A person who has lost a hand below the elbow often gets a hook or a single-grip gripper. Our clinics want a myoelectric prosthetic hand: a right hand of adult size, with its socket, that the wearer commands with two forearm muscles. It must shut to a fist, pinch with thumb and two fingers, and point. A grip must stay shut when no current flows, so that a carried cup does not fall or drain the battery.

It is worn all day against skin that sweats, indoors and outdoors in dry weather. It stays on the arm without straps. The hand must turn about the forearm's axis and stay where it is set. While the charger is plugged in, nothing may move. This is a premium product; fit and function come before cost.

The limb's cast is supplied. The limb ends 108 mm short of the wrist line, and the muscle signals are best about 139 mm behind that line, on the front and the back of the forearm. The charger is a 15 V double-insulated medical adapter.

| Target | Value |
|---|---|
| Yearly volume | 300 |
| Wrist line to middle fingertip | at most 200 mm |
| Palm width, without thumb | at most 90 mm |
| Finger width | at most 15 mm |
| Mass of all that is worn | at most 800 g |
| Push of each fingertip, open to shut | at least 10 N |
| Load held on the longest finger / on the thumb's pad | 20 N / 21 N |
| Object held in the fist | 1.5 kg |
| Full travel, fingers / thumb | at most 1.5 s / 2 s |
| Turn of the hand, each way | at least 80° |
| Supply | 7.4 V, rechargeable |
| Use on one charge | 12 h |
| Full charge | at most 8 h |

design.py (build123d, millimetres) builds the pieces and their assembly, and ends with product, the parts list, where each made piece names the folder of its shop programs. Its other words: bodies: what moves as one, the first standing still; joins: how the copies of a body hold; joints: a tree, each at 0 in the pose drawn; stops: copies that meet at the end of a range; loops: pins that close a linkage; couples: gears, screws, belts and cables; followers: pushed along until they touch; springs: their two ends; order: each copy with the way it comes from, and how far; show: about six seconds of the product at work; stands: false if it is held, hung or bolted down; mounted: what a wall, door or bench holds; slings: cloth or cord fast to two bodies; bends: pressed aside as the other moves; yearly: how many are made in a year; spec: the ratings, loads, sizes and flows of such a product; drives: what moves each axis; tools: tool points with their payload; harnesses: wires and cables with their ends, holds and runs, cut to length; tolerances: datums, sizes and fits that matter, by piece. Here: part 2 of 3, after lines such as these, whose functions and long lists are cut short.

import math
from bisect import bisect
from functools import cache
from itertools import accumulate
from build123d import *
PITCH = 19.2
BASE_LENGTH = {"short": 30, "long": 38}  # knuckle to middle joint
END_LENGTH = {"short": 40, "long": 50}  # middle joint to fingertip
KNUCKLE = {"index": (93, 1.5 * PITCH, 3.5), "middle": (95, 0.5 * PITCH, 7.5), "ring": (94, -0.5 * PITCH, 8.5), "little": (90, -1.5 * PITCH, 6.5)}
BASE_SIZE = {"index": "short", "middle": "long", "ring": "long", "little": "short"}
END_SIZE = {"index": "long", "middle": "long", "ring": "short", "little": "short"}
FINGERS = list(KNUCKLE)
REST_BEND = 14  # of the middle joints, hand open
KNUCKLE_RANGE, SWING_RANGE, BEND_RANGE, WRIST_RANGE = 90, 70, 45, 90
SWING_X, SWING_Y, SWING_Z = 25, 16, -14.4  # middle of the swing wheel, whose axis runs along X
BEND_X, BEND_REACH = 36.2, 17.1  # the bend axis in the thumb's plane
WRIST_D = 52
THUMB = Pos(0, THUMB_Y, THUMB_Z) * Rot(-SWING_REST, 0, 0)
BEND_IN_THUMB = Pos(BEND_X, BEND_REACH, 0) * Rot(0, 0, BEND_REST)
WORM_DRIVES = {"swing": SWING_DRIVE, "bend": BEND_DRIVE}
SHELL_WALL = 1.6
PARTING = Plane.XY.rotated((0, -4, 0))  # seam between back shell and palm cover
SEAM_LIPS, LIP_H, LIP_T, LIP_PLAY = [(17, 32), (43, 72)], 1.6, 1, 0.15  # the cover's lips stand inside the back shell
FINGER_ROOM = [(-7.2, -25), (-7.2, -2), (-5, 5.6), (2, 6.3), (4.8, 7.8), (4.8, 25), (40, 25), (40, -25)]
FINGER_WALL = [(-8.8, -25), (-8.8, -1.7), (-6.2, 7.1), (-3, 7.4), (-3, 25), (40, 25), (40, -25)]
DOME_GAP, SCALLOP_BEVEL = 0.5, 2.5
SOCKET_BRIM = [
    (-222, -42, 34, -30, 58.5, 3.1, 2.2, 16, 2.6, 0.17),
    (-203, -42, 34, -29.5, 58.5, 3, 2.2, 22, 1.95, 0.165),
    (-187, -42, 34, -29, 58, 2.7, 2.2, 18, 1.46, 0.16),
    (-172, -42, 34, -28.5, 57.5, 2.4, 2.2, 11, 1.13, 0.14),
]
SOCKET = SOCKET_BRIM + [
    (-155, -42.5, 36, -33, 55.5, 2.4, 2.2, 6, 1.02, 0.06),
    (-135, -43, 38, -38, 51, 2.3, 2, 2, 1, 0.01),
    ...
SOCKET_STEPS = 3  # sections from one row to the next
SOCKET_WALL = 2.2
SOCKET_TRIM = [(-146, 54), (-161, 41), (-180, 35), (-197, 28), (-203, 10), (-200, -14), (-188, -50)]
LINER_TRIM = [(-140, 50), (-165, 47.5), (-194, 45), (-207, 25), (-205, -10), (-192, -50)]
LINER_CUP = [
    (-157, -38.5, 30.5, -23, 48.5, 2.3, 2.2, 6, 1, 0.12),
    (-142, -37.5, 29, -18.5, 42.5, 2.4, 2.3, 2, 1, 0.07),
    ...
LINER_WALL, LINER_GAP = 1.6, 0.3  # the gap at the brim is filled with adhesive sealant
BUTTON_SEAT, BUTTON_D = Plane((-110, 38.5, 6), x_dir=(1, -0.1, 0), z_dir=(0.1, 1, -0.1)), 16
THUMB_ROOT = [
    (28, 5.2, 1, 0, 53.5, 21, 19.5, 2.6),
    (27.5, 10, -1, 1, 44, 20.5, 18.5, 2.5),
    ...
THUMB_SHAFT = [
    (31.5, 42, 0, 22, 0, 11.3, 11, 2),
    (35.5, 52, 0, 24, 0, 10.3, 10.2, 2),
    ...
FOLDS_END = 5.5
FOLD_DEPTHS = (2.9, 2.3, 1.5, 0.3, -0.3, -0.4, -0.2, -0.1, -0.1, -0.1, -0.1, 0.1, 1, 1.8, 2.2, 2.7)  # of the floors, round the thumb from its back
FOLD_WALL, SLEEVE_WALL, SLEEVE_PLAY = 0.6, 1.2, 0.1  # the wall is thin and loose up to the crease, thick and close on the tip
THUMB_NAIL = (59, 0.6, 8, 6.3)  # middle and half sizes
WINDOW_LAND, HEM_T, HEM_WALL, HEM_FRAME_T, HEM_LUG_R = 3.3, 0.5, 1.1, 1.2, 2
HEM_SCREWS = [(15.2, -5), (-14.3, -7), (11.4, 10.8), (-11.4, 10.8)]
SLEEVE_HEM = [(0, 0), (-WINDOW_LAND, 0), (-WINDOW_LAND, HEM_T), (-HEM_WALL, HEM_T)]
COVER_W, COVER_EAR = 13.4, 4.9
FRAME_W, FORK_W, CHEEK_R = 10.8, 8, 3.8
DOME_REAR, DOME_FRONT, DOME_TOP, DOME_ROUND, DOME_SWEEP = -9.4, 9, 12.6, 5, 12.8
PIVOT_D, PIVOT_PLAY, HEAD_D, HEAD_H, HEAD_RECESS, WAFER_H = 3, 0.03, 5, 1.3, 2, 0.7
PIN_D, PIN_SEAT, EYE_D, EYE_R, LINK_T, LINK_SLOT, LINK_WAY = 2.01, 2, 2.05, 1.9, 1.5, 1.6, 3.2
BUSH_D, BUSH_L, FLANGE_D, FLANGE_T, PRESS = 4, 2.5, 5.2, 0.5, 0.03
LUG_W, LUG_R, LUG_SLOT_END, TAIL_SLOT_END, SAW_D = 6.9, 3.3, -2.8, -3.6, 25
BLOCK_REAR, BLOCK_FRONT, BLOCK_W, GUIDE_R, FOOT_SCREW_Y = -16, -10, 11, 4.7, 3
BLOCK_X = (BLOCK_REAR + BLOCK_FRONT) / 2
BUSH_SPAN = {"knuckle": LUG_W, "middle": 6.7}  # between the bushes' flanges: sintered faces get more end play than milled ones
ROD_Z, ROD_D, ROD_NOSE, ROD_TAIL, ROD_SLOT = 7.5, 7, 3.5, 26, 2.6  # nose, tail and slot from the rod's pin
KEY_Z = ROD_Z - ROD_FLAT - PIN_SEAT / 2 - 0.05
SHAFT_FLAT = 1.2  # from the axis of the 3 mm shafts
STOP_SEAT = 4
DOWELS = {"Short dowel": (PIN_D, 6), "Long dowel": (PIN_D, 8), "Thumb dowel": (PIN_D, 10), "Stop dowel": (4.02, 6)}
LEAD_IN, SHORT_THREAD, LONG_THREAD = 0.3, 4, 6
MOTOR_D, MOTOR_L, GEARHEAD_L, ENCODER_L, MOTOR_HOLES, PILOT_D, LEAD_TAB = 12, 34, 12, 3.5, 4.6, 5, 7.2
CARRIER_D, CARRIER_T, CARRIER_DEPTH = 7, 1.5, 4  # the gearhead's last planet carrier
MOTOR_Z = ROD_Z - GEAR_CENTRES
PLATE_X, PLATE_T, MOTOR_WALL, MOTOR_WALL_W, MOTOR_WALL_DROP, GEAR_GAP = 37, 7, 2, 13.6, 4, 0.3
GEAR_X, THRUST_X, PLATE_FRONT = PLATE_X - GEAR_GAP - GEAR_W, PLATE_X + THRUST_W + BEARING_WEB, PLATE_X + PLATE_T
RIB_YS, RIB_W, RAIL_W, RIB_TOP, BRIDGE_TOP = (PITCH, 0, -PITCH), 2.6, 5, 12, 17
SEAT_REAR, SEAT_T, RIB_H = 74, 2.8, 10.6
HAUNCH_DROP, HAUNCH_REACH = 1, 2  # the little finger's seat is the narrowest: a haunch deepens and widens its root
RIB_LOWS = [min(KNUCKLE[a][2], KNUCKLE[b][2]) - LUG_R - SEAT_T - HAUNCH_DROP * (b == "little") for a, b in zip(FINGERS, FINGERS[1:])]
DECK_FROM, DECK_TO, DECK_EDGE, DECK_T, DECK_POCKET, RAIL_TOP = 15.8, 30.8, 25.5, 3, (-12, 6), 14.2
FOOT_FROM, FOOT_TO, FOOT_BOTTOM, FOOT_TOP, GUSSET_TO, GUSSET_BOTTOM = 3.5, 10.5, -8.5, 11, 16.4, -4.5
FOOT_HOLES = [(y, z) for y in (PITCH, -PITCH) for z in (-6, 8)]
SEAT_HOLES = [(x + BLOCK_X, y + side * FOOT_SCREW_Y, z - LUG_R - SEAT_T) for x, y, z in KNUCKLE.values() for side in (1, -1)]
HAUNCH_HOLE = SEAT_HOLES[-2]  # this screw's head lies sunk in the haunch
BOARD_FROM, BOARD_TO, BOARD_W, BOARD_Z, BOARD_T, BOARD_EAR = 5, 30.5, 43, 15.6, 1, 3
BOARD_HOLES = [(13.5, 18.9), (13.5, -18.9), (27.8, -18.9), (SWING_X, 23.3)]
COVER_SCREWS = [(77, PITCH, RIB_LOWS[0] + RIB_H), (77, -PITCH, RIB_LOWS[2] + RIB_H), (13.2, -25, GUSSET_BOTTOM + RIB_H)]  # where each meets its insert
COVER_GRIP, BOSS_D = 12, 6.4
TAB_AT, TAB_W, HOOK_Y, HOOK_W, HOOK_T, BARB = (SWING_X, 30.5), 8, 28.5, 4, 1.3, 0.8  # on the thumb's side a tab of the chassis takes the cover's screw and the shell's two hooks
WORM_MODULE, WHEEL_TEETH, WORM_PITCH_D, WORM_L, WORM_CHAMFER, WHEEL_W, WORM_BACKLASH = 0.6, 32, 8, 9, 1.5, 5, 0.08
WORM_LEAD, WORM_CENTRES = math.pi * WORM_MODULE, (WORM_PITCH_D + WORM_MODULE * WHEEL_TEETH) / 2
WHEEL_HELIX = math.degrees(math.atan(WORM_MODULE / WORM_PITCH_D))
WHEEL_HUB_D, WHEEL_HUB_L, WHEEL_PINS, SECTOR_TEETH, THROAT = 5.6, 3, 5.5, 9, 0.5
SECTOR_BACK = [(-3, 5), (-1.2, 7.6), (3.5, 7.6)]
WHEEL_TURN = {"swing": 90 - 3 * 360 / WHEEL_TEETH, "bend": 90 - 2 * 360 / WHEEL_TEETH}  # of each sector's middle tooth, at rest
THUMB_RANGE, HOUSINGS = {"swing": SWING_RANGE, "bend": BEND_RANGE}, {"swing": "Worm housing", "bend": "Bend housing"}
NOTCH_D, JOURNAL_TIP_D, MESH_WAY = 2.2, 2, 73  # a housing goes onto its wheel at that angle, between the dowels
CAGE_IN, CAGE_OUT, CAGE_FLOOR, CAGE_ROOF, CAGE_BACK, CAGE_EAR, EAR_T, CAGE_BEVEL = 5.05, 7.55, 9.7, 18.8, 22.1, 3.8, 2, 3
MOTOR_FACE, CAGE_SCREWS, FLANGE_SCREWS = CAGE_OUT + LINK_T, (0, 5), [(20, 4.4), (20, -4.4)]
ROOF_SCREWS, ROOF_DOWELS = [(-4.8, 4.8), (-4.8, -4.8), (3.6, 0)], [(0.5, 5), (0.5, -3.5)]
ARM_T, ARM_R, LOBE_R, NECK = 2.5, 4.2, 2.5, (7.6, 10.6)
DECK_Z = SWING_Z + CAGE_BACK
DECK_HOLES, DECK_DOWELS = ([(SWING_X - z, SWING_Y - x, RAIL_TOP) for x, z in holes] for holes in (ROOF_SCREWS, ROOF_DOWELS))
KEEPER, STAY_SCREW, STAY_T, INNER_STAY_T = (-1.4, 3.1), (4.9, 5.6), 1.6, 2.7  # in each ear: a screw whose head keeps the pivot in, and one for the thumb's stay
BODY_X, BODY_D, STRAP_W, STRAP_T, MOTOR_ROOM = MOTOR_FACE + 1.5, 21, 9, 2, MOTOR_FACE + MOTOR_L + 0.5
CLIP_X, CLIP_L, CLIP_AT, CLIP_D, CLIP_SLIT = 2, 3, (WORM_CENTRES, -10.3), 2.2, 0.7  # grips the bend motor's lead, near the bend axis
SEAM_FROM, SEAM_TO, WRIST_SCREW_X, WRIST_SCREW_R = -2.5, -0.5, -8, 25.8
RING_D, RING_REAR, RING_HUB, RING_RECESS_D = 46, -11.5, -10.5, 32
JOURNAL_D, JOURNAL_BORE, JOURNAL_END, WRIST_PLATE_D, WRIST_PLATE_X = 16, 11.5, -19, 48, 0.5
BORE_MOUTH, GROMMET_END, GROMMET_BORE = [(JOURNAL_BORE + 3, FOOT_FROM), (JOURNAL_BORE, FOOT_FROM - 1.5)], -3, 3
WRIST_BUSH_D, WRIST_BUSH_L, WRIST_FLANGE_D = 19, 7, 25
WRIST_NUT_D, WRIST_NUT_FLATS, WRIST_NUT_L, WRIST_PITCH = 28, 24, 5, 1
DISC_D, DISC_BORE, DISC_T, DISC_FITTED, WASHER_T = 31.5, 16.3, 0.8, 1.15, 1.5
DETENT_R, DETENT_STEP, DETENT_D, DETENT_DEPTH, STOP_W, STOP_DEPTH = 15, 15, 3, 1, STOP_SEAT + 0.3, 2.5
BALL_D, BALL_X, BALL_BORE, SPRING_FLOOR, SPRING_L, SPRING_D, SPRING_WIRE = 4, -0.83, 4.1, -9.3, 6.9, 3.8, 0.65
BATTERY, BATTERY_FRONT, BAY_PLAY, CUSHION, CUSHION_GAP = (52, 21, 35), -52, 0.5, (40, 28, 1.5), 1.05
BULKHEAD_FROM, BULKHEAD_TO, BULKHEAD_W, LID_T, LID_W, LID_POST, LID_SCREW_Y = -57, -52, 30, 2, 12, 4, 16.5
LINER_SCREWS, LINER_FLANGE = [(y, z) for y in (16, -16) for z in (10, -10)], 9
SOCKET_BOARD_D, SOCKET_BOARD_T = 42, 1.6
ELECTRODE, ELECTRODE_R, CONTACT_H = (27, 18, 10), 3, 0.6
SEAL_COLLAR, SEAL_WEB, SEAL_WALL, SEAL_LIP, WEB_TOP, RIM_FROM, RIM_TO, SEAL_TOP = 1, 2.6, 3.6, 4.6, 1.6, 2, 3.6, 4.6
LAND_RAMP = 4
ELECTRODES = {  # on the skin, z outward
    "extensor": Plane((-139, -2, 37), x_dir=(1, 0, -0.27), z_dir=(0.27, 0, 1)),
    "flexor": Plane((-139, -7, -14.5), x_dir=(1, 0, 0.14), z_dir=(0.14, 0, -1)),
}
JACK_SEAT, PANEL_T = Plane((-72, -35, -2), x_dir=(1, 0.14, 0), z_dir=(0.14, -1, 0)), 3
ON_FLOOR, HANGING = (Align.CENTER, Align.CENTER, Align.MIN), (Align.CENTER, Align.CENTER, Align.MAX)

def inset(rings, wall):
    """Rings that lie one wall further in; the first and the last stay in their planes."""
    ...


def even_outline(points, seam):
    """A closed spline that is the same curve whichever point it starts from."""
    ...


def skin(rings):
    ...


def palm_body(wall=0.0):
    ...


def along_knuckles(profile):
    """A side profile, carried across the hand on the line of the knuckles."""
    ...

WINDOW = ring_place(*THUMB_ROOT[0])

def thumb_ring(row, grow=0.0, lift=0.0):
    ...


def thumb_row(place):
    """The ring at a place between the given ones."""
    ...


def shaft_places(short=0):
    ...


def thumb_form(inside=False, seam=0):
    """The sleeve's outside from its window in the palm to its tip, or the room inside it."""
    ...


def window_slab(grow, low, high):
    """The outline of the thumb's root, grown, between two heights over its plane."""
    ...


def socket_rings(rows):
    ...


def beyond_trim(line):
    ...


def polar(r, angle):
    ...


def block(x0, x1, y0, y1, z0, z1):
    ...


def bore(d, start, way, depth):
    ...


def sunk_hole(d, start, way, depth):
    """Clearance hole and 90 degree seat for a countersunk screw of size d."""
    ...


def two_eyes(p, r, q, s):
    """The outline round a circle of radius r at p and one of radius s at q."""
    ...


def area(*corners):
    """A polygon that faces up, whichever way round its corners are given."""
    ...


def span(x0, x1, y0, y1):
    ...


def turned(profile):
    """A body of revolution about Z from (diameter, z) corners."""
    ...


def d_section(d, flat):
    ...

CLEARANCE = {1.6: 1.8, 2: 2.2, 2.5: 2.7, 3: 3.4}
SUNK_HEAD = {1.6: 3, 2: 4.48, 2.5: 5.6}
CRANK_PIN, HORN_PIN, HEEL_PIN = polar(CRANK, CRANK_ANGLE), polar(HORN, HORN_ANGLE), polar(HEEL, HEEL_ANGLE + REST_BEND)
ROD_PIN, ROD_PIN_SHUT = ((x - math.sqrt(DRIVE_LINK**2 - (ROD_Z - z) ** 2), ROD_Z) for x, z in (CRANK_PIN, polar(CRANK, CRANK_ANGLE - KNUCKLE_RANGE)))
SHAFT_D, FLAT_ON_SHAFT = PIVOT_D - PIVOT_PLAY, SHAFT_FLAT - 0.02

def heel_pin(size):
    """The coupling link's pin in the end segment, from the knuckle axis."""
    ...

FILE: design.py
def make_chassis():
    knuckles, half = list(KNUCKLE.values()), BLOCK_W / 2 + 0.05
    with BuildPart() as chassis:
        for x, y, z in knuckles:  # a seat for each knuckle base
            add(block(SEAT_REAR, x + BLOCK_FRONT, y - half, y + half, z - LUG_R - SEAT_T, z - LUG_R))
        for y, low, a, b in zip(RIB_YS, RIB_LOWS, knuckles, knuckles[1:]):  # ribs between the motors, each with a post between two seats
            add(block(SEAT_REAR, min(a[0], b[0]) + BLOCK_FRONT, b[1] + half, a[1] - half, low, low + RIB_H))
            add(block(PLATE_X, SEAT_REAR, y - RIB_W / 2, y + RIB_W / 2, low, low + RIB_H))
            add(block(GEAR_X, PLATE_FRONT + 1, y - RAIL_W / 2, y + RAIL_W / 2, low, RIB_TOP))
            add(block(FOOT_TO if y else DECK_TO, PLATE_X, y - RAIL_W / 2, y + RAIL_W / 2, DECK_Z, RAIL_TOP))
        x, y, z = KNUCKLE["little"]
        front, root = x + BLOCK_FRONT, y + half
        with BuildSketch(Plane.XY.offset(RIB_LOWS[-1])):  # the haunch, which its post backs
            add(area((SEAT_REAR, root), (SEAT_REAR, y), (front, y - FOOT_SCREW_Y), (front + HAUNCH_REACH, root)))
        extrude(amount=HAUNCH_DROP + SEAT_T)
        add(block(SEAT_REAR, x, y - half, y, RIB_LOWS[-1], z - LUG_R - SEAT_T), mode=Mode.SUBTRACT)
        add(block(front, front + HAUNCH_REACH, root, y + PITCH - half, RIB_LOWS[-1], RIB_LOWS[-1] + RIB_H))
        add([block(DECK_FROM, DECK_TO, -PITCH, DECK_EDGE, DECK_Z, RAIL_TOP), block(DECK_TO, GEAR_X - 0.4, PITCH, DECK_EDGE, DECK_Z, RAIL_TOP)])
        add(block(DECK_FROM, DECK_TO - RAIL_W, *DECK_POCKET, DECK_Z + DECK_T, RAIL_TOP), mode=Mode.SUBTRACT)
        for y in (PITCH, -PITCH):  # feet on the wrist plate, whose gussets reach under the deck
            add(block(FOOT_FROM, FOOT_TO, y - RAIL_W / 2, y + RAIL_W / 2, FOOT_BOTTOM, FOOT_TOP))
            add(block(FOOT_TO, GUSSET_TO, y - RAIL_W / 2, y + RAIL_W / 2, GUSSET_BOTTOM, DECK_Z))
        for (x, y), root, low, high in ((TAB_AT, DECK_EDGE, DECK_Z, DECK_T), (COVER_SCREWS[2][:2], -PITCH, GUSSET_BOTTOM, RIB_H)):  # tabs for the shells
            with BuildSketch(Plane.XY.offset(low)):
                add(span(x - BOSS_D / 2, x + BOSS_D / 2, root, y))
                with Locations((x, y)):
                    Circle(BOSS_D / 2)
            extrude(amount=high)
        add(block(TAB_AT[0] - TAB_W / 2, TAB_AT[0] + TAB_W / 2, DECK_EDGE, TAB_AT[1], DECK_Z, DECK_Z + DECK_T))
        add([bore(4.2, (x, y, RAIL_TOP), (0, 0, 1), BOARD_Z - RAIL_TOP) for x, y in BOARD_HOLES])
        add([bore(2, (x, y, BOARD_Z), (0, 0, -1), SHORT_THREAD) for x, y in BOARD_HOLES], mode=Mode.SUBTRACT)
        add([bore(2, (PLATE_X + PLATE_T / 2, y, RIB_TOP), (0, 0, -1), LONG_THREAD) for y in RIB_YS], mode=Mode.SUBTRACT)
        add([bore(2.5, (FOOT_FROM, y, z), (1, 0, 0), FOOT_TO - FOOT_FROM + 1) for y, z in FOOT_HOLES], mode=Mode.SUBTRACT)
        add([sunk_hole(2.5, at, (0, 0, -1), RAIL_TOP - DECK_Z) for at in DECK_HOLES], mode=Mode.SUBTRACT)
        add([bore(EYE_D, at, (0, 0, -1), RAIL_TOP - DECK_Z) for at in DECK_DOWELS], mode=Mode.SUBTRACT)
        add(sunk_hole(2, (*TAB_AT, DECK_Z + DECK_T), (0, 0, -1), DECK_T), mode=Mode.SUBTRACT)
        add([sunk_hole(2, at, (0, 0, 1), DECK_T) for at in SEAT_HOLES], mode=Mode.SUBTRACT)
        add([bore(SUNK_HEAD[2] if at == HAUNCH_HOLE else BOSS_D, at, (0, 0, -1), 6) for at in SEAT_HOLES], mode=Mode.SUBTRACT)  # room for the countersink
        add([bore(CLEARANCE[2], at, (0, 0, -1), RIB_H) for at in COVER_SCREWS], mode=Mode.SUBTRACT)
    return chassis.part


@cache
def palm_shell():
    """Back shell and palm cover as one hollow body."""
    half = FRAME_W / 2 + DOME_GAP
    with BuildPart() as scallop:  # round each dome, with the dome's way under its rim and a slot for the knuckle base
        with BuildSketch(Plane.YZ):
            add(span(-half, half, 0, DOME_SWEEP + 0.35))
            chamfer(vertices().group_by(Axis.Y)[-1], SCALLOP_BEVEL)
            fillet(vertices().group_by(Axis.Y)[-2], DOME_ROUND - 0.5)
        revolve(axis=Axis.Y, revolution_arc=180)
        mirror(about=Plane.YZ, mode=Mode.REPLACE)
        split(bisect_by=Plane.XY.offset(-LUG_R - 0.6))
        with BuildSketch():
            add(two_eyes((1.6, 0), half + 0.05, (20, 0), half + 0.05))
        extrude(amount=20)
        with BuildSketch(Plane.XZ):  # room for the ears of the base cover
            add(two_eyes((0, 0), COVER_EAR + DOME_GAP, (DOME_FRONT, 0), COVER_EAR + DOME_GAP))
        extrude(amount=COVER_W / 2 + DOME_GAP, both=True)
    with BuildPart() as room:
        add(palm_body(SHELL_WALL))
        add(THUMB * window_slab(-0.3, -7, -SHELL_WALL))
        add(THUMB * window_slab(0.6 + SHELL_WALL, -SHELL_WALL, 20), mode=Mode.SUBTRACT)
        add(along_knuckles(FINGER_WALL), mode=Mode.SUBTRACT)
        add(WRIST * tube(WRIST_PLATE_D - 2, 70, 1, FOOT_FROM), mode=Mode.SUBTRACT)  # a collar that centres both halves on the wrist plate
    with BuildPart() as shell:
        add(palm_body())
        add(THUMB * skin([thumb_ring(THUMB_ROOT[0], grow, lift) for grow, lift in ((-4, -17), (0.6, -11), (1.4, -5), (0.9, 0))]))
        add(THUMB * window_slab(0.4, 0, 20), mode=Mode.SUBTRACT)
        add(along_knuckles(FINGER_ROOM), mode=Mode.SUBTRACT)
        add(room.part, mode=Mode.SUBTRACT)
        add(bore(WRIST_PLATE_D + 0.2, (0, 0, 0), (1, 0, 0), FOOT_FROM + 0.2), mode=Mode.SUBTRACT)
        add(THUMB * window_slab(-WINDOW_LAND, -4, 2), mode=Mode.SUBTRACT)
        with Locations(*KNUCKLE.values()):
            add(scallop.part, mode=Mode.SUBTRACT)
    return shell.part


def make_back_shell():
    with BuildPart() as bosses:
        add([bore(BOSS_D - 0.6, at, (0, 0, 1), 25) for at in COVER_SCREWS])
        with BuildSketch(Plane.XZ.offset(-HOOK_Y).shift_origin((TAB_AT[0], HOOK_Y, DECK_Z))):  # the hooks: a long ramp in, and a steep one that lets go at about 20 N
            with Locations((-TAB_W / 2, 0)):
                add(area((0, 20), (0, 0), (BARB, -0.4), (BARB, -1.5), (-0.3, -4), (-HOOK_T, -4), (-HOOK_T, 20)))
            mirror(about=Plane.YZ)
        extrude(amount=HOOK_W / 2, both=True)
        add(palm_body(SHELL_WALL / 2), mode=Mode.INTERSECT)
    with BuildPart() as shell:
        add(palm_shell())
        split(bisect_by=PARTING)
        add(bosses.part)
        add([bore(3, at, (0, 0, 1), 5.2) for at in COVER_SCREWS], mode=Mode.SUBTRACT)
    return shell.part


def make_palm_cover():
    """The palm side"""
    with BuildPart() as bosses:
        add([bore(BOSS_D, (x, y, z - RIB_H), (0, 0, -1), 25) for x, y, z in COVER_SCREWS])
        add([bore(BOSS_D - 0.6, (*TAB_AT, DECK_Z), (0, 0, -1), 11), block(TAB_AT[0] - 2, TAB_AT[0] + 2, TAB_AT[1], 45, DECK_Z - 11, 1)])
        add(palm_body(SHELL_WALL / 2), mode=Mode.INTERSECT)
    with BuildPart() as lips:
        for wall, low, high in ((SHELL_WALL / 2, -LIP_H, 0), (SHELL_WALL + LIP_PLAY, 0, LIP_H)):
            add([palm_body(wall) & PARTING * block(*run, -50, 50, low, high) for run in SEAM_LIPS])
        add(palm_body(SHELL_WALL + LIP_PLAY + LIP_T), mode=Mode.SUBTRACT)
    window = THUMB * WINDOW
    with BuildPart() as cover:
        add(palm_shell())
        split(bisect_by=PARTING, keep=Keep.BOTTOM)
        add(bosses.part)
        add(lips.part)
        with BuildSketch(Plane(window)):
            add(hem_lugs(1.7))
        extrude(amount=-SHELL_WALL)
        add([window * bore(2 * HEM_LUG_R, (*hole, 0), (0, 0, 1), HEM_T) for hole in HEM_SCREWS])  # these set the hem's squeeze
        add([window * sunk_hole(1.6, (*hole, -SHELL_WALL), (0, 0, 1), 3) for hole in HEM_SCREWS], mode=Mode.SUBTRACT)
        add([bore(2.4, at, (0, 0, -1), 30) for at in COVER_SCREWS], mode=Mode.SUBTRACT)
        add([bore(4.4, (x, y, z - COVER_GRIP), (0, 0, -1), 20) for x, y, z in COVER_SCREWS], mode=Mode.SUBTRACT)
        add(bore(3, (*TAB_AT, DECK_Z), (0, 0, -1), 4.5), mode=Mode.SUBTRACT)
    return cover.part


def make_main_board():
    with BuildPart() as board:
        with BuildSketch():
            add(span(BOARD_FROM, BOARD_TO, -BOARD_W / 2, BOARD_W / 2))
            chamfer(vertices().group_by(Axis.X)[0], 5.5)
            with Locations(BOARD_HOLES[-1]):
                Rectangle(2 * BOARD_EAR, 2 * BOARD_EAR)
            with Locations(BOARD_HOLES):
                Circle(CLEARANCE[2] / 2, mode=Mode.SUBTRACT)
        extrude(amount=BOARD_T)
    return board.part


# ------------------------------------------------------------------ thumb pieces
def stop_angles(drive):
    """Where the wheel's two dowels meet the housing, one at each end of the range."""
    return WHEEL_TURN[drive] + 90, WHEEL_TURN[drive] - 90 + THUMB_RANGE[drive]


def worm_cage(drive):
    """About the wheel's axis Z, with the worm along X."""
    left, right = stop_angles(drive)
    corners = [(x, x * math.tan(math.radians(angle))) for x, angle in ((-CAGE_OUT, left), (CAGE_OUT, right))]
    flanks = [polar(CAGE_EAR, angle + side * math.degrees(math.acos(CAGE_EAR / math.hypot(*corner)))) for angle, side, corner in zip((left, right), (1, -1), corners)]
    with BuildPart() as cage:
        with BuildSketch():
            add(area((-CAGE_OUT, CAGE_BACK), corners[0], *flanks, corners[1], (CAGE_OUT, CAGE_BACK)))
            Circle(CAGE_EAR)
            with Locations((0, (CAGE_FLOOR - 1.5 + CAGE_ROOF) / 2)):
                RectangleRounded(2 * CAGE_IN, CAGE_ROOF - CAGE_FLOOR + 1.5, 1.6, mode=Mode.SUBTRACT)
        extrude(amount=CAGE_OUT, both=True)
        add(block(-10, 10, -10, CAGE_FLOOR, EAR_T - CAGE_OUT, CAGE_OUT - EAR_T), mode=Mode.SUBTRACT)
        with BuildSketch():
            add([two_eyes(seat, NOTCH_D / 2, mouth, NOTCH_D) for seat, mouth in stop_notches(drive)])
        extrude(amount=-CAGE_OUT, mode=Mode.SUBTRACT)
        add(bore(BUSH_D, (-CAGE_OUT, WORM_CENTRES, 0), (1, 0, 0), 20), mode=Mode.SUBTRACT)
        add([bore(1.6, (CAGE_OUT, *hole), (-1, 0, 0), SHORT_THREAD) for hole in FLANGE_SCREWS], mode=Mode.SUBTRACT)
        add([bore(d, (*hole, -CAGE_OUT), (0, 0, 1), 2 * CAGE_OUT) for d, hole in ((PIVOT_D, (0, 0)), (2, KEEPER))], mode=Mode.SUBTRACT)
    return cage.part


def stop_notches(drive):
    """Seat and mouth of the two notches in the ear beside the platform."""
    return [(polar(WHEEL_PINS, angle), tuple(Vector(polar(WHEEL_PINS, angle)) + Vector(polar(2.6, angle + side * 90)))[:2]) for angle, side in zip(stop_angles(drive), (1, -1))]


def make_worm_housing():
    with BuildPart() as housing:
        add(worm_cage("swing"))
        for d, holes in ((2.5, ROOF_SCREWS), (PIN_SEAT, ROOF_DOWELS)):
            add([bore(d, (x, CAGE_BACK, z), (0, -1, 0), LONG_THREAD) for x, z in holes], mode=Mode.SUBTRACT)
    return housing.part


def make_bend_housing():
    with BuildPart() as housing:
        add(worm_cage("bend"))
        chamfer(edges().filter_by(Axis.X).group_by(Axis.Y)[-1], CAGE_BEVEL)
        add(bore(2, (*STAY_SCREW, -CAGE_OUT), (0, 0, 1), 2 * CAGE_OUT), mode=Mode.SUBTRACT)
        add([bore(2, (s, CAGE_BACK, 0), (0, -1, 0), SHORT_THREAD) for s in CAGE_SCREWS], mode=Mode.SUBTRACT)
    return housing.part


def make_motor_flange():
    with BuildPart() as flange:
        with BuildSketch():
            add(span(CAGE_FLOOR - 0.3, CAGE_BACK, -CAGE_OUT, CAGE_OUT))
            chamfer(vertices(), CAGE_BEVEL)
            with Locations((WORM_CENTRES, 0)):
                Circle(PILOT_D / 2, mode=Mode.SUBTRACT)
        extrude(amount=LINK_T)
        add([sunk_hole(1.6, (WORM_CENTRES, side * MOTOR_HOLES, 0), (0, 0, 1), LINK_T) for side in (1, -1)], mode=Mode.SUBTRACT)
        with Locations(FLANGE_SCREWS):  # their play lets the shaft centre the motor in the bushes
            Hole(CLEARANCE[1.6] / 2)
    return flange.part


def worm_groove():
    """Radius and half width of the worm's groove, at its root and outside its crest."""
    root, beyond = WORM_PITCH_D / 2 - 1.25 * WORM_MODULE, WORM_PITCH_D / 2 + WORM_MODULE + 0.1
    return [(r, WORM_LEAD / 4 + (r - WORM_PITCH_D / 2) * math.tan(math.radians(20))) for r in (root, beyond)]


def worm_blank():
    """Chamfered to the root, so that the thread runs out without a feather edge."""
    crest, end = WORM_PITCH_D + 2 * WORM_MODULE, WORM_L / 2
    half = [(0, end), (crest - 2 * WORM_CHAMFER, end), (crest, end - WORM_CHAMFER)]
    return turned([*half, *((d, -z) for d, z in half[::-1])])


def make_worm():
    (root, narrow), (beyond, wide) = worm_groove()
    with BuildPart() as turn:
        with BuildLine():
            Helix(WORM_LEAD, WORM_LEAD, WORM_PITCH_D / 2)
        with BuildSketch(Plane.XZ):
            add(area((root, -narrow), (beyond, -wide), (beyond, wide), (root, narrow)))
        sweep(is_frenet=True)
    with BuildPart() as worm:
        add(Rot(0, 0, 50) * worm_blank())
        for k in range(-3, 3):
            add(Pos(0, 0, k * WORM_LEAD) * turn.part, mode=Mode.SUBTRACT)
        extrude(d_section(PIVOT_D, SHAFT_FLAT), WORM_L, both=True, mode=Mode.SUBTRACT)
    return worm.part


def throat(z):
    """How far the wheel's teeth, and their tips, rise round the worm at z from the middle plane."""
    crest = WORM_PITCH_D / 2 + WORM_MODULE
    return crest - math.sqrt(crest**2 - z**2), THROAT * (2 * z / WHEEL_W) ** 2


def sector_section(z):
    """The involute teeth of 20 degrees at that height, the middle one on +x."""
    pitch, (shift, rise), slope = WORM_MODULE * WHEEL_TEETH / 2, throat(z), math.radians(20)
    base, tip, root = pitch * math.cos(slope), pitch + WORM_MODULE + rise, pitch - 1.25 * WORM_MODULE + shift
    roll = lambda r: math.degrees(math.tan(a := math.acos(base / max(r, base))) - a)
    half = lambda r: 90 / WHEEL_TEETH + math.degrees((shift * math.tan(slope) - WORM_BACKLASH / 2) / pitch) + roll(pitch) - roll(r)
    twist, flanks = math.degrees(z * math.tan(math.radians(WHEEL_HELIX)) / pitch), []
    for k in range(-(SECTOR_TEETH // 2) - 1, SECTOR_TEETH // 2 + 2):
        flanks += [[(*polar(r, twist + 360 * k / WHEEL_TEETH + side * half(r)), z) for r in (root, (root + tip) / 2, tip)[::-side]] for side in (-1, 1)]
    back = Wire.make_polygon([flanks[-1][-1], (-pitch, pitch, z), (-pitch, -pitch, z), flanks[0][0]], close=False)
    edges = [edge for flank, after in zip(flanks, flanks[1:]) for edge in (Edge.make_three_point_arc(*flank), Edge.make_line(flank[-1], after[0]))]
    return Wire([*edges, Edge.make_three_point_arc(*flanks[-1]), *back.edges()])


def sector_outline():
    end, root = 180 * SECTOR_TEETH / WHEEL_TEETH, WORM_MODULE * (WHEEL_TEETH / 2 - 1.25)
    half = [*SECTOR_BACK, polar(root + 0.2, end), polar(root + 4, end)]
    return area(*half, (root + 6, 0), *((x, -y) for x, y in half[::-1]))


def make_worm_wheel():
    """A throated sector: its teeth wrap the worm and touch it along lines."""
    with BuildPart() as wheel:
        add(Solid.make_loft([sector_section(k * WHEEL_W / 4) for k in range(-2, 3)]))
        extrude(sector_outline(), WHEEL_W, both=True, mode=Mode.INTERSECT)
        Cylinder(WHEEL_HUB_D / 2, WHEEL_W / 2 + WHEEL_HUB_L, align=ON_FLOOR)
        Hole(PIVOT_D / 2)
        with PolarLocations(WHEEL_PINS, 2, 90):
            Hole(PIN_SEAT / 2)
    return wheel.part


def wheel_holes(drive):
    """Pivot and dowels on the wheel's face of the platform, in the thumb's frame."""
    return [(THUMB.inverse() * WORM_DRIVES[drive] * Rot(0, 0, WHEEL_TURN[drive]) * Pos(0, y, -WHEEL_W / 2)).position for y in (0, WHEEL_PINS, -WHEEL_PINS)]


def make_thumb_platform():
    """In the thumb's plane: an eye for the swing wheel across X, and one for the bend wheel across Z."""
    face, low, (near, far) = SWING_X + WHEEL_W / 2, -WHEEL_W / 2 - ARM_T, NECK
    (swing, *swing_pins), (bend, *bend_pins) = [(p.Y, p.Z) for p in wheel_holes("swing")], [(p.X, p.Y) for p in wheel_holes("bend")]
    with BuildPart() as platform:
        with BuildSketch(Plane.YZ.offset(face)):
            add([*(two_eyes(swing, ARM_R, dowel_at, LOBE_R) for dowel_at in swing_pins), span(swing[0], far, low, WHEEL_W / 2)])
        extrude(amount=ARM_T)
        add(block(face, BEND_X, near, far, low, WHEEL_W / 2))
        with BuildSketch(Plane.XY.offset(low)):
            add([two_eyes(bend, ARM_R, dowel_at, LOBE_R) for dowel_at in bend_pins])
            add(area((face, near), (BEND_X, near), (BEND_X + ARM_R, BEND_REACH), (BEND_X - ARM_R, BEND_REACH), (face, far + 2)))
        extrude(amount=ARM_T)
        for drive, inward in (("swing", (1, 0, 0)), ("bend", (0, 0, -1))):
            add([bore(d, hole, inward, ARM_T) for d, hole in zip((BUSH_D, PIN_SEAT, PIN_SEAT), wheel_holes(drive))], mode=Mode.SUBTRACT)
    return platform.part


def make_thumb_pivot():
    with BuildPart() as pivot:
        Cylinder(SHAFT_D / 2, 2 * CAGE_OUT - 0.1)
        chamfer(edges().filter_by(GeomType.CIRCLE), 0.2)
    return pivot.part


def thumb_core():
    """What fills the sleeve under the floors of its folds, in the frame of the bend drive."""
    under = -SLEEVE_WALL - SLEEVE_PLAY
    rings = [[thumb_ring(thumb_row(at), under - max(0.9 * depth - 0.3, 0) * min(max(FOLDS_END + 0.5 - at, 0), 1))[k] for k, depth in enumerate(FOLD_DEPTHS)]
             for at in (3.5, 4, 4.5, 4.9, 5.25, *shaft_places(1))]
    return BEND_IN_THUMB.inverse() * Solid.make_loft([even_outline(points, 0) for points in rings])


def make_thumb_body():
    clip_top = CLIP_AT[1] + CLIP_D / 2 + 1
    with BuildPart() as body:
        add([bore(BODY_D, (BODY_X, WORM_CENTRES, 0), (1, 0, 0), MOTOR_L), block(MOTOR_ROOM - 8, 80, -20, 30, -15, 15)])
        with BuildSketch(Plane.XY.offset(-CAGE_OUT - STAY_T)):  # two stays and the strap carry the grip past the motor
            add(two_eyes(STAY_SCREW, 3.8, (BODY_X + 4, 9.9), 5))
        extrude(amount=2 * CAGE_OUT + STAY_T - EAR_T)
        add(block(0, BODY_X, -5, 20, -CAGE_OUT, CAGE_OUT), mode=Mode.SUBTRACT)
        add(thumb_core(), mode=Mode.INTERSECT)
        with BuildSketch(Plane.XY.offset(CAGE_OUT - EAR_T)):  # this one lies inside the housing's ear, clear of the deep folds
            add(two_eyes(STAY_SCREW, 3, (BODY_X + 2, STAY_SCREW[1] + 1), 2.6))
        extrude(amount=-INNER_STAY_T)
        add([block(x, BODY_X + 4, low, CAGE_BACK + STRAP_T, -STRAP_W / 2, STRAP_W / 2) for x, low in ((CAGE_SCREWS[0] - 4, CAGE_BACK), (BODY_X, WORM_CENTRES))])
        with BuildSketch(Plane.YZ.offset(CLIP_X)):  # the lead's clip, on an arm of the outer stay
            add(span(STAY_SCREW[1] + 2, CLIP_AT[0], clip_top - STAY_T, clip_top))
            with Locations(CLIP_AT):
                Circle(CLIP_D / 2 + 1)
                Circle(CLIP_D / 2, mode=Mode.SUBTRACT)
                Rectangle(3, CLIP_SLIT, align=(Align.MIN, Align.CENTER), mode=Mode.SUBTRACT)
        extrude(amount=CLIP_L)
        add(bore(MOTOR_D + 0.4, (0, WORM_CENTRES, 0), (1, 0, 0), MOTOR_ROOM), mode=Mode.SUBTRACT)
        add(block(CLIP_X + CLIP_L, MOTOR_ROOM, WORM_CENTRES - 2.8, WORM_CENTRES + 2.8, -15, 0), mode=Mode.SUBTRACT)  # way of the motor's lead
        add([sunk_hole(2, (s, CAGE_BACK + STRAP_T, 0), (0, -1, 0), STRAP_T) for s in CAGE_SCREWS], mode=Mode.SUBTRACT)
        add([sunk_hole(2, (*STAY_SCREW, -CAGE_OUT - STAY_T), (0, 0, 1), STAY_T), bore(2.1, (*STAY_SCREW, 0), (0, 0, 1), CAGE_OUT)], mode=Mode.SUBTRACT)
    return body.part


@cache
def sleeve_skins(seam=0):
    """The faces of the sleeve's outside, with its nail, and of its inside; both are open at the window."""
    x, z, a, b = THUMB_NAIL
    with BuildPart() as nail:
        with BuildSketch(Plane.XZ.offset(-THUMB_SHAFT[-1][1])):
            with Locations((x - 1.5, z)):
                RectangleRounded(2 * a, 2 * b, b - 1)
        extrude(amount=-12)
        add(Pos(0, -0.3, 0) * thumb_form(), mode=Mode.SUBTRACT)
    with BuildPart() as outside:
        add(thumb_form(seam=seam))
        add(nail.part, mode=Mode.SUBTRACT)
    return [form.faces() - form.faces().filter_by(GeomType.PLANE).sort_by(Axis.Y)[:1] for form in (outside.part, thumb_form(inside=True))]


def hemmed(skin_faces, steps, shut=False, seam=0):
    """A solid of those faces and of steps (grow, lift) round the outline of the thumb's root."""
    rims = [even_outline(thumb_ring(THUMB_ROOT[0], *step), seam) for step in steps]
    hem = [Face(rims[-1])] if shut else []
    for (wide, _), (next_wide, _), a, b in zip(steps, steps[1:], rims, rims[1:]):
        if wide == next_wide:
            hem += Shell.make_loft([a, b], ruled=True).faces()
        else:
            hem.append(Face(a, [b]) if wide > next_wide else Face(b, [a]))
    return Solid(Shell([*skin_faces, *hem]))


def make_thumb_sleeve():
    with BuildPart() as sleeve:
        add(hemmed([face for side in sleeve_skins() for face in side], SLEEVE_HEM))
    return sleeve.part


def hem_lugs(reach):
    return [two_eyes(hole, HEM_LUG_R, tuple(Vector(hole) + Vector(hole).normalized() * reach)[:2], HEM_LUG_R) for hole in HEM_SCREWS]


def make_hem_frame():
    outer, inner = (WINDOW.inverse() * even_outline(thumb_ring(THUMB_ROOT[0], grow), 0) for grow in (-HEM_WALL - 0.4, -WINDOW_LAND))
    with BuildPart() as frame:
        with BuildSketch():
            add([Face(outer, [inner]), *hem_lugs(3)])
            add(Face(outer), mode=Mode.INTERSECT)
            with Locations(HEM_SCREWS):
                Circle(1.6 / 2, mode=Mode.SUBTRACT)
        extrude(amount=HEM_FRAME_T)
    return frame.part


# ------------------------------------------------------------------ wrist pieces: Z is the hand's X, +X its back
DETENTS = [polar(DETENT_R, 180 + k * DETENT_STEP) for k in range(-round(WRIST_RANGE / DETENT_STEP), round(WRIST_RANGE / DETENT_STEP) + 1)]
WRIST_HOLES = [(z, -y) for y, z in FOOT_HOLES]
JOURNAL = [(JOURNAL_D - 1.4, JOURNAL_END), (JOURNAL_D, JOURNAL_END + 0.7), (JOURNAL_D, RING_HUB + 0.3), (JOURNAL_D - 1.5, RING_HUB + 0.3),
           (JOURNAL_D - 1.5, RING_HUB + 2.3), (JOURNAL_D, RING_HUB + 2.3), (JOURNAL_D, WRIST_PLATE_X)]  # its end is threaded M16 x 1


def make_wrist_plate():
    with BuildPart() as plate:
        add(turned([(JOURNAL_BORE, JOURNAL_END), *JOURNAL, (WRIST_PLATE_D, WRIST_PLATE_X), (WRIST_PLATE_D, FOOT_FROM), *BORE_MOUTH]))
        add([sunk_hole(2.5, (x, y, WRIST_PLATE_X), (0, 0, 1), 4) for x, y in WRIST_HOLES], mode=Mode.SUBTRACT)
        add([bore(DETENT_D, (x, y, WRIST_PLATE_X), (0, 0, 1), DETENT_DEPTH) for x, y in DETENTS], mode=Mode.SUBTRACT)
        add(bore(STOP_SEAT, (DETENT_R, 0, 0), (0, 0, 1), 5), mode=Mode.SUBTRACT)
    return plate.part


def make_wrist_ring():
    with BuildPart() as wrist:
        add(turned([(WRIST_BUSH_D, RING_HUB), (RING_RECESS_D, RING_HUB), (RING_RECESS_D, RING_REAR), (RING_D - 1.6, RING_REAR), (RING_D, RING_REAR + 0.8),
                    (RING_D, SEAM_FROM), (WRIST_D, SEAM_FROM), (WRIST_D, SEAM_TO), (WRIST_BUSH_D + 2 * LEAD_IN, SEAM_TO), (WRIST_BUSH_D, SEAM_TO - LEAD_IN)]))
        with BuildSketch(Plane.XY.offset(SEAM_TO)):  # the stop pin's groove
            SlotArc(Edge.make_three_point_arc(*(polar(DETENT_R, turn) for turn in (-WRIST_RANGE, 0, WRIST_RANGE))), STOP_W)
        extrude(amount=-STOP_DEPTH, mode=Mode.SUBTRACT)
        add(bore(BALL_BORE, (-DETENT_R, 0, SPRING_FLOOR), (0, 0, 1), 10), mode=Mode.SUBTRACT)
        add([bore(3, (*polar(RING_D / 2, turn), WRIST_SCREW_X), (*polar(-1, turn), 0), LONG_THREAD) for turn in (0, 120, 240)], mode=Mode.SUBTRACT)
    return wrist.part


def make_wrist_bush():
    with BuildPart() as bush:
        Cylinder((WRIST_BUSH_D + 0.05) / 2, WRIST_BUSH_L, align=HANGING)
        chamfer(edges().sort_by(Axis.Z)[0], 0.5)
        Cylinder(WRIST_FLANGE_D / 2, WRIST_PLATE_X - SEAM_TO, align=ON_FLOOR)
        Hole(JOURNAL_D / 2 + 0.05)
        chamfer(edges().group_by(Axis.Z)[-1].sort_by(SortBy.RADIUS)[0], LEAD_IN)
    return bush.part


def make_wrist_nut():
    with BuildPart() as nut:
        Cylinder(WRIST_NUT_D / 2, WRIST_NUT_L, align=HANGING)
        Box(WRIST_NUT_D, WRIST_NUT_FLATS, WRIST_NUT_L, align=HANGING, mode=Mode.INTERSECT)
        Hole(JOURNAL_D / 2)
        add(bore(2.5, (0, 0, -WRIST_NUT_L / 2), (1, 0, 0), WRIST_NUT_D), mode=Mode.SUBTRACT)
    return nut.part


def make_friction_washer():
    with BuildPart() as washer:
        Cylinder(WRIST_NUT_FLATS / 2, WASHER_T, align=ON_FLOOR)
        Hole(JOURNAL_D / 2 + 0.05)
    return washer.part


def make_detent_spring():
    with BuildPart() as spring:
        Cylinder(SPRING_D / 2, SPRING_L, align=ON_FLOOR)
        Hole(SPRING_D / 2 - SPRING_WIRE)
    return spring.part

# ------------------------------------------------------------------ socket pieces
def make_outer_socket():
    rings, seats = socket_rings(SOCKET), ((BUTTON_SEAT, BUTTON_D, 12), (JACK_SEAT, 10, 8))
    with BuildPart() as room:
        add(skin(inset(rings, SOCKET_WALL)))
        add([block(BULKHEAD_FROM, BULKHEAD_TO, -50, 50, -BULKHEAD_W / 2, BULKHEAD_W / 2), block(RING_REAR - 1, 5, -50, 50, -50, 50)], mode=Mode.SUBTRACT)
        add([seat * bore(head + 4, (0, 0, -PANEL_T), (0, 0, 1), 10) for seat, head, _ in seats], mode=Mode.SUBTRACT)
    with BuildPart() as socket:
        add(skin(rings))
        add(room.part, mode=Mode.SUBTRACT)
        add(beyond_trim(SOCKET_TRIM), mode=Mode.SUBTRACT)
        add(bore(RING_D + 0.2, (0, 0, 0), (-1, 0, 0), 2 - RING_REAR), mode=Mode.SUBTRACT)
        add(battery_bay(0.1), mode=Mode.SUBTRACT)
        add([bore(2.9, (BULKHEAD_FROM, side * LID_SCREW_Y, 0), (1, 0, 0), 6) for side in (1, -1)], mode=Mode.SUBTRACT)
        add([bore(CLEARANCE[3], (BULKHEAD_FROM, *hole), (1, 0, 0), 6) for hole in LINER_SCREWS], mode=Mode.SUBTRACT)
        for seat, head, neck in seats:
            add([seat * bore(head + 0.4, (0, 0, 0), (0, 0, 1), 5), seat * bore(neck + 0.2, (0, 0, 0), (0, 0, -1), 8)], mode=Mode.SUBTRACT)
            add(seat * bore(head + 3, (0, 0, -PANEL_T), (0, 0, -1), 3), mode=Mode.SUBTRACT)
        for place in WRIST_SCREWS:
            add([place * bore(6.4, (0, 0, 0), (0, 0, 1), 4), place * bore(CLEARANCE[3], (0, 0, 0), (0, 0, -1), 5)], mode=Mode.SUBTRACT)
    return socket.part


def battery_bay(wall=0.0, front=BATTERY_FRONT + 1):
    length, half_thick, half_wide = BATTERY[0] + BAY_PLAY + wall, BATTERY[1] / 2 + CUSHION_GAP + wall, BATTERY[2] / 2 + BAY_PLAY + wall
    return block(BATTERY_FRONT - length, front, -half_thick, half_thick, -half_wide, half_wide)


def round_electrode(grow, low, high):
    """The outline of an electrode's case, grown, between two heights over the skin."""
    with BuildPart() as slab:
        with BuildSketch(Plane.XY.offset(low)):
            RectangleRounded(ELECTRODE[0] + 2 * grow, ELECTRODE[1] + 2 * grow, ELECTRODE_R + grow)
        extrude(amount=high - low)
    return slab.part


def make_electrode_seal():
    """Shuts the window against sweat. The contacts stand proud in the cup; the limb pushes them back against the web, which keeps them on the skin."""
    with BuildPart() as seal:
        add([round_electrode(SEAL_LIP, CONTACT_H, RIM_FROM), round_electrode(SEAL_WALL, RIM_FROM, RIM_TO), round_electrode(SEAL_LIP, RIM_TO, SEAL_TOP)])
        add(round_electrode(SEAL_WEB, WEB_TOP, SEAL_TOP), mode=Mode.SUBTRACT)
        add(round_electrode(SEAL_COLLAR, WEB_TOP, SEAL_TOP))
        add(round_electrode(0, 0, SEAL_TOP), mode=Mode.SUBTRACT)
    return seal.part


def liner_rings():
    brim = inset(socket_rings(SOCKET), SOCKET_WALL + LINER_GAP)[: SOCKET_STEPS * (len(SOCKET_BRIM) - 1) + 1]
    x, y0, y1, z0, z1, *rest = SOCKET_BRIM[-1]
    less = SOCKET_WALL + LINER_GAP
    return brim + socket_rings([(x, y0 + less, y1 - less, z0 + less, z1 - less, *rest), *LINER_CUP])[1:]


def make_inner_socket():
    rings = liner_rings()
    with BuildPart() as land:  # the cup's wall ramps in to a flat land at each window, so that the rim fills the seal's groove all round
        add(round_electrode(SEAL_LIP + LINER_WALL + LAND_RAMP, RIM_FROM, ELECTRODE[2]))
        chamfer(edges().group_by(Axis.Z)[0], LAND_RAMP)
    with BuildPart() as room:
        add(skin(inset(rings, LINER_WALL)))
        split(bisect_by=Plane.YZ.offset(LINER_CUP[-1][0] - LINER_WALL), keep=Keep.BOTTOM)
        add([seat * land.part for seat in ELECTRODES.values()], mode=Mode.SUBTRACT)
    with BuildPart() as liner:
        add(skin(rings))
        add(Pos(-4, 0, 0) * battery_bay(LINER_WALL, BULKHEAD_FROM + 4))
        add(block(BULKHEAD_FROM - LINER_FLANGE, BULKHEAD_FROM, -LID_SCREW_Y - 4, LID_SCREW_Y + 4, 0.5 - BULKHEAD_W / 2, BULKHEAD_W / 2 - 0.5))
        add([seat * round_electrode(SEAL_LIP + LINER_WALL, -6, RIM_TO) for seat in ELECTRODES.values()])
        add(room.part, mode=Mode.SUBTRACT)
        add(beyond_trim(LINER_TRIM), mode=Mode.SUBTRACT)
        add(battery_bay(), mode=Mode.SUBTRACT)
        add([bore(3.5, (BULKHEAD_FROM, side * LID_SCREW_Y, 0), (-1, 0, 0), 6.5) for side in (1, -1)], mode=Mode.SUBTRACT)
        add([bore(4, (BULKHEAD_FROM, *hole), (-1, 0, 0), LINER_FLANGE) for hole in LINER_SCREWS], mode=Mode.SUBTRACT)
        for grow, low, high in ((SEAL_WALL, 0, SEAL_TOP), (SEAL_LIP + 0.1, -6, RIM_FROM), (SEAL_LIP + 0.1, RIM_TO, 8)):
            add([seat * round_electrode(grow, low, high) for seat in ELECTRODES.values()], mode=Mode.SUBTRACT)
    return liner.part


def make_battery_lid():
    with BuildPart() as lid:
        with BuildSketch():
            SlotOverall(2 * LID_SCREW_Y + 8, LID_W, rotation=90)
            RectangleRounded(24, BATTERY[1], 3)
        extrude(amount=LID_T)
        with Locations((0, LID_SCREW_Y), (0, -LID_SCREW_Y)):
            Cylinder(3, LID_T + LID_POST, align=ON_FLOOR)
            Hole(2.9 / 2)
    return lid.part


def make_battery_cushion():
    with BuildPart() as cushion:
        with BuildSketch():
            RectangleRounded(*CUSHION[:2], 3)
        extrude(amount=CUSHION[2])
    return cushion.part


def make_socket_board():
    with BuildPart() as board:
        Cylinder(SOCKET_BOARD_D / 2, SOCKET_BOARD_T, align=ON_FLOOR)
        with Locations((0, LID_SCREW_Y), (0, -LID_SCREW_Y)):
            Hole(CLEARANCE[2.5] / 2)
    return board.part


# ------------------------------------------------------------------ bought parts
def screw(d, length, head, socket):
    """head: its outline as (diameter, z), from the shank upward."""
    top = head[-1][1]
    with BuildPart() as part:
        add(turned([(0, -length), (0.78 * d, -length), (d, 0.11 * d - length), *head, (0, top)]))
        with BuildSketch(Plane.XY.offset(top)):
            RegularPolygon(0.32 * d, 6, major_radius=False)
        extrude(amount=-socket, mode=Mode.SUBTRACT)
    return part.part


def sunk_screw(d, length):
    return screw(d, length, [(d, (d - SUNK_HEAD[d]) / 2), (SUNK_HEAD[d], 0)], 0.4 * d)


def head_screw(d, length, across, high, crown):
    return screw(d, length, [(d, 0), (across, 0), (across, 0.4 * high), ((across + crown) / 2 + 0.1, 0.8 * high), (crown, high)], 0.7 * high)


def hex_nut(d, flats, high):
    with BuildPart() as nut:
        with BuildSketch():
            RegularPolygon(flats / 2, 6, major_radius=False)
            Circle(d / 2, mode=Mode.SUBTRACT)
        extrude(amount=high)
    return nut.part


def tube(inside, outside, low, high):
    return turned([(inside, low), (outside, low), (outside, high), (inside, high)])


def disc_spring(land=0.6):
    return turned([(DISC_D - land, 0), (DISC_D, 0), (DISC_D, -DISC_T), (DISC_BORE + land, -DISC_FITTED), (DISC_BORE, -DISC_FITTED), (DISC_BORE, DISC_T - DISC_FITTED)])


def grommet():
    return turned([(GROMMET_BORE, GROMMET_END), (GROMMET_BORE, WRIST_PLATE_X), (2.5 * GROMMET_BORE, FOOT_FROM), *BORE_MOUTH, (JOURNAL_BORE + 0.7, GROMMET_END + 1), (JOURNAL_BORE - 1, GROMMET_END)])


def dowel(d, length):
    return turned([(0, 0), (d - 0.4, 0), (d, 0.2), (d, length - 0.2), (d - 0.4, length), (0, length)])


def gearmotor(tab):
    """Gearhead, motor and encoder behind the face z = 0; the lead leaves a tab on the encoder, toward the face."""
    with BuildPart() as motor:
        add(turned([(0, -MOTOR_L), (MOTOR_D - 0.6, -MOTOR_L), (MOTOR_D - 0.6, ENCODER_L - MOTOR_L), (MOTOR_D, ENCODER_L - MOTOR_L), (MOTOR_D, -GEARHEAD_L - 0.4),
                    (MOTOR_D - 0.6, -GEARHEAD_L), (MOTOR_D, -GEARHEAD_L + 0.4), (MOTOR_D, 0), (0, 0)]))
        Cylinder(PILOT_D / 2 - 0.01, 1, align=ON_FLOOR)
        add(Rot(0, 0, tab) * block(4, LEAD_TAB + 0.8, -2.5, 2.5, -MOTOR_L, ENCODER_L - MOTOR_L))
        add([bore(PIVOT_D, (0, 0, -CARRIER_DEPTH), (0, 0, 1), 6), bore(CARRIER_D + 0.4, (0, 0, 0.02 - CARRIER_DEPTH), (0, 0, -1), CARRIER_T + 0.04)], mode=Mode.SUBTRACT)
        add([bore(1.6, (*polar(MOTOR_HOLES, turn), 0), (0, 0, -1), 3) for turn in range(0, 360, 90)], mode=Mode.SUBTRACT)
    return motor.part


def output_shaft(length, flat_from, journal=0):
    """journal: length of a thinner, round end beyond the flat."""
    with BuildPart() as shaft:
        add(bore(SHAFT_D, (0, 0, -CARRIER_DEPTH), (0, 0, 1), length + CARRIER_DEPTH))
        add(bore(CARRIER_D, (0, 0, -CARRIER_DEPTH), (0, 0, -1), CARRIER_T))
        add(block(FLAT_ON_SHAFT, 3, -3, 3, flat_from, length), mode=Mode.SUBTRACT)
        if journal:
            add(bore(JOURNAL_TIP_D - PIVOT_PLAY, (0, 0, length), (0, 0, 1), journal))
            chamfer(edges().sort_by(Axis.Z)[-1], LEAD_IN)
    return shaft.part


def battery():
    with BuildPart() as pack:
        with Locations((BATTERY_FRONT - BATTERY[0] / 2, 0, 0)):
            Box(*BATTERY)
        fillet(edges().filter_by(Axis.X), 2)
    return pack.part


def electrode():
    with BuildPart() as part:
        add(round_electrode(0, CONTACT_H, ELECTRODE[2]))
        with GridLocations(9, 0, 3, 1):  # three steel contacts
            Box(4, 12, CONTACT_H, align=ON_FLOOR)
    return part.part


def power_button():
    return turned([(0, -9), (10, -9), (10, -6), (12, -6), (12, 0), (BUTTON_D, 0), (BUTTON_D, 1.6), (BUTTON_D - 1, 2.1), (0, 2.1)])


def charging_socket():
    return turned([(0, -13), (6.5, -13), (6.5, -8), (8, -8), (8, 0), (10, 0), (10, 2), (5.7, 2), (5.7, -7), (2, -7), (2, 1), (0, 1)])


# ------------------------------------------------------------------ places, in the hand's frame
def facing(at, z_dir, x_dir=None):
    return Location(Plane(at, x_dir=x_dir, z_dir=z_dir))


def sideways(x, y, z, side=1):
    """In a finger, with its axis across."""
    return facing((x, y, z), (0, side, 0), (1, 0, 0))


def link_between(p, q):
    return facing((p[0], LINK_T / 2, p[1]), (0, -1, 0), (q[0] - p[0], 0, q[1] - p[1]))


def on_axis(finger, x, z, way=1, x_dir=(0, 0, -1)):
    """Along X, on a finger's screw or motor axis."""
    return facing((x, KNUCKLE[finger][1], KNUCKLE[finger][2] + z), (way, 0, 0), x_dir)


SIDES = (1, -1)
ROOT = {f: Pos(KNUCKLE[f]) for f in FINGERS}
TIP = {f: ROOT[f] * Pos(BASE_LENGTH[BASE_SIZE[f]], 0, 0) * Rot(0, REST_BEND, 0) for f in FINGERS}
PIVOTS = {(f, joint): frame[f] for f in FINGERS for joint, frame in (("knuckle", ROOT), ("middle", TIP))}
ROD = {f: on_axis(f, KNUCKLE[f][0] + ROD_PIN[0], ROD_Z) for f in FINGERS}
MOTOR = {f: on_axis(f, PLATE_X + MOTOR_WALL, MOTOR_Z, -1, (0, -1, 0) if KNUCKLE[f][1] > 0 else (0, 0, 1)) for f in FINGERS}
MOTOR |= {d: at * facing((MOTOR_FACE, WORM_CENTRES, 0), (-1, 0, 0), (0, -1, 0)) for d, at in WORM_DRIVES.items()}
WRIST = facing((0, 0, 0), (1, 0, 0), (0, 0, 1))
WRIST_SCREWS = [Rot(turn, 0, 0) * Pos(WRIST_SCREW_X, 0, WRIST_SCREW_R) for turn in (0, 120, 240)]
SOCKET_BOARD = WRIST * Pos(0, 0, BULKHEAD_TO + LID_T + LID_POST)
WRIST_NUT_X = RING_HUB - DISC_FITTED - WASHER_T

# For each piece, the place of each of its copies under a tag.
PLACES = {
    **{name: {0: Location()} for name in ("Outer socket", "Inner socket", "Battery", "Chassis", "Motor plate", "Back shell", "Palm cover")},
    "Battery lid": {0: WRIST * Pos(0, 0, BULKHEAD_TO)},
    "Battery cushion": {s: sideways(BATTERY_FRONT - BATTERY[0] / 2, s * BATTERY[1] / 2, 0, s) for s in SIDES},
    "Socket board": {0: SOCKET_BOARD},
    "Lid screw": {s: SOCKET_BOARD * Pos(0, s * LID_SCREW_Y, SOCKET_BOARD_T) for s in SIDES},
    "Lid insert": {s: WRIST * Pos(0, s * LID_SCREW_Y, BULKHEAD_FROM) for s in SIDES},
    "Liner screw": {hole: facing((BULKHEAD_TO, *hole), (1, 0, 0)) for hole in LINER_SCREWS},
    "Liner insert": {hole: facing((BULKHEAD_FROM, *hole), (1, 0, 0)) for hole in LINER_SCREWS},
    **{name: {e: Location(seat) for e, seat in ELECTRODES.items()} for name in ("Electrode", "Electrode seal")},
    "Power button": {0: Location(BUTTON_SEAT)},
    "Button nut": {0: Location(BUTTON_SEAT.offset(-PANEL_T - 2))},
    "Charging socket": {0: Location(JACK_SEAT)},
    "Charging socket nut": {0: Location(JACK_SEAT.offset(-PANEL_T - 2))},
    "Wrist ring": {0: WRIST},
    "Wrist plate": {0: WRIST},
    "Grommet": {0: WRIST},
    "Wrist bush": {0: WRIST * Pos(0, 0, SEAM_TO)},
    "Disc spring": {0: WRIST * Pos(0, 0, RING_HUB)},
    "Friction washer": {0: WRIST * Pos(0, 0, WRIST_NUT_X)},
    "Stop dowel": {0: WRIST * Pos(DETENT_R, 0, FOOT_FROM - DOWELS["Stop dowel"][1])},
    "Wrist nut": {0: WRIST * Pos(0, 0, WRIST_NUT_X)},
    "Set screw": {0: Pos(WRIST_NUT_X - WRIST_NUT_L / 2, 0, JOURNAL_D / 2 + 5)},
    "Detent spring": {0: WRIST * Pos(-DETENT_R, 0, SPRING_FLOOR)},
    "Detent ball": {0: WRIST * Pos(-DETENT_R, 0, BALL_X)},
    "Wrist screw": dict(enumerate(WRIST_SCREWS)),
    "Foot screw": {k: facing((WRIST_PLATE_X, y, z), (-1, 0, 0)) for k, (y, z) in enumerate(FOOT_HOLES)},
    "Plate screw": {y: Pos(PLATE_X + PLATE_T / 2, y, BRIDGE_TOP) for y in RIB_YS},
    "Cover screw": {k: facing((x, y, z - COVER_GRIP), (0, 0, -1)) for k, (x, y, z) in enumerate(COVER_SCREWS)},
    "Insert": {**{("shell", k): facing(at, (0, 0, -1)) for k, at in enumerate(COVER_SCREWS)}, ("tab", 0): Pos(*TAB_AT, DECK_Z)},
    "Main board": {0: Pos(0, 0, BOARD_Z)},
    "Knuckle base": ROOT,
    "Seat screw": {**{(f, s): ROOT[f] * facing((BLOCK_X, s * FOOT_SCREW_Y, -LUG_R - SEAT_T), (0, 0, -1)) for f in FINGERS for s in SIDES},
                   ("tab", 0): Pos(*TAB_AT, DECK_Z + DECK_T)},
    "Deck screw": {k: Pos(at) for k, at in enumerate(DECK_HOLES)},
    **{f"{size.title()} {piece}": {f: ROOT[f] for f in FINGERS if BASE_SIZE[f] == size} for size in BASE_LENGTH for piece in ("base segment", "base cover", "base pad")},
    **{f"{size.title()} {piece}": {f: TIP[f] for f in FINGERS if END_SIZE[f] == size} for size in END_LENGTH for piece in ("end segment", "finger pad")},
    **{f"{size.title()} coupling link": {f: ROOT[f] * link_between(HORN_PIN, heel_pin(size)) for f in FINGERS if BASE_SIZE[f] == size} for size in BASE_LENGTH},
    "Tang plate": {f: TIP[f] * sideways(0, 0, 0, -1) for f in FINGERS},
    "Drive link": {f: ROOT[f] * link_between(ROD_PIN, CRANK_PIN) for f in FINGERS},
    "Bush": {**{(f, joint, s): at * sideways(0, s * BUSH_SPAN[joint] / 2, 0, s) for (f, joint), at in PIVOTS.items() for s in SIDES},
             **{(d, "worm"): at * facing((CAGE_IN, WORM_CENTRES, 0), (-1, 0, 0)) for d, at in WORM_DRIVES.items()},
             **{(d, "platform"): at * facing((0, 0, -WHEEL_W / 2 - ARM_T), (0, 0, -1)) for d, at in WORM_DRIVES.items()}},
    "Tip bush": {d: at * facing((-CAGE_IN, WORM_CENTRES, 0), (1, 0, 0)) for d, at in WORM_DRIVES.items()},
    "Pivot pin": {tag: at * sideways(0, FRAME_W / 2, 0) for tag, at in PIVOTS.items()},
    "Wafer screw": {**{tag: at * sideways(0, -FRAME_W / 2, 0, -1) for tag, at in PIVOTS.items()},
                    **{("board", k): Pos(x, y, BOARD_Z + BOARD_T) for k, (x, y) in enumerate(BOARD_HOLES)}},
    "Short dowel": {(f, pin): frame[f] * sideways(x, -3, z) for f in FINGERS for pin, frame, (x, z) in (("horn", ROOT, HORN_PIN), ("heel", TIP, HEEL_PIN), ("rod", ROOT, ROD_PIN))},
    "Thumb dowel": {**{(d, s): at * Rot(0, 0, WHEEL_TURN[d]) * Pos(0, s * WHEEL_PINS, 0.15 - CAGE_OUT) for d, at in WORM_DRIVES.items() for s in SIDES},
                    **{("deck", k): Pos(x, y, DECK_Z - 3.2) for k, (x, y, _) in enumerate(DECK_DOWELS)}},
    "Long dowel": {(f, pin): ROOT[f] * sideways(x, -4, z) for f in FINGERS for pin, (x, z) in (("crank", CRANK_PIN), ("key", (BLOCK_X, KEY_Z)))},
    "Push rod": ROD,
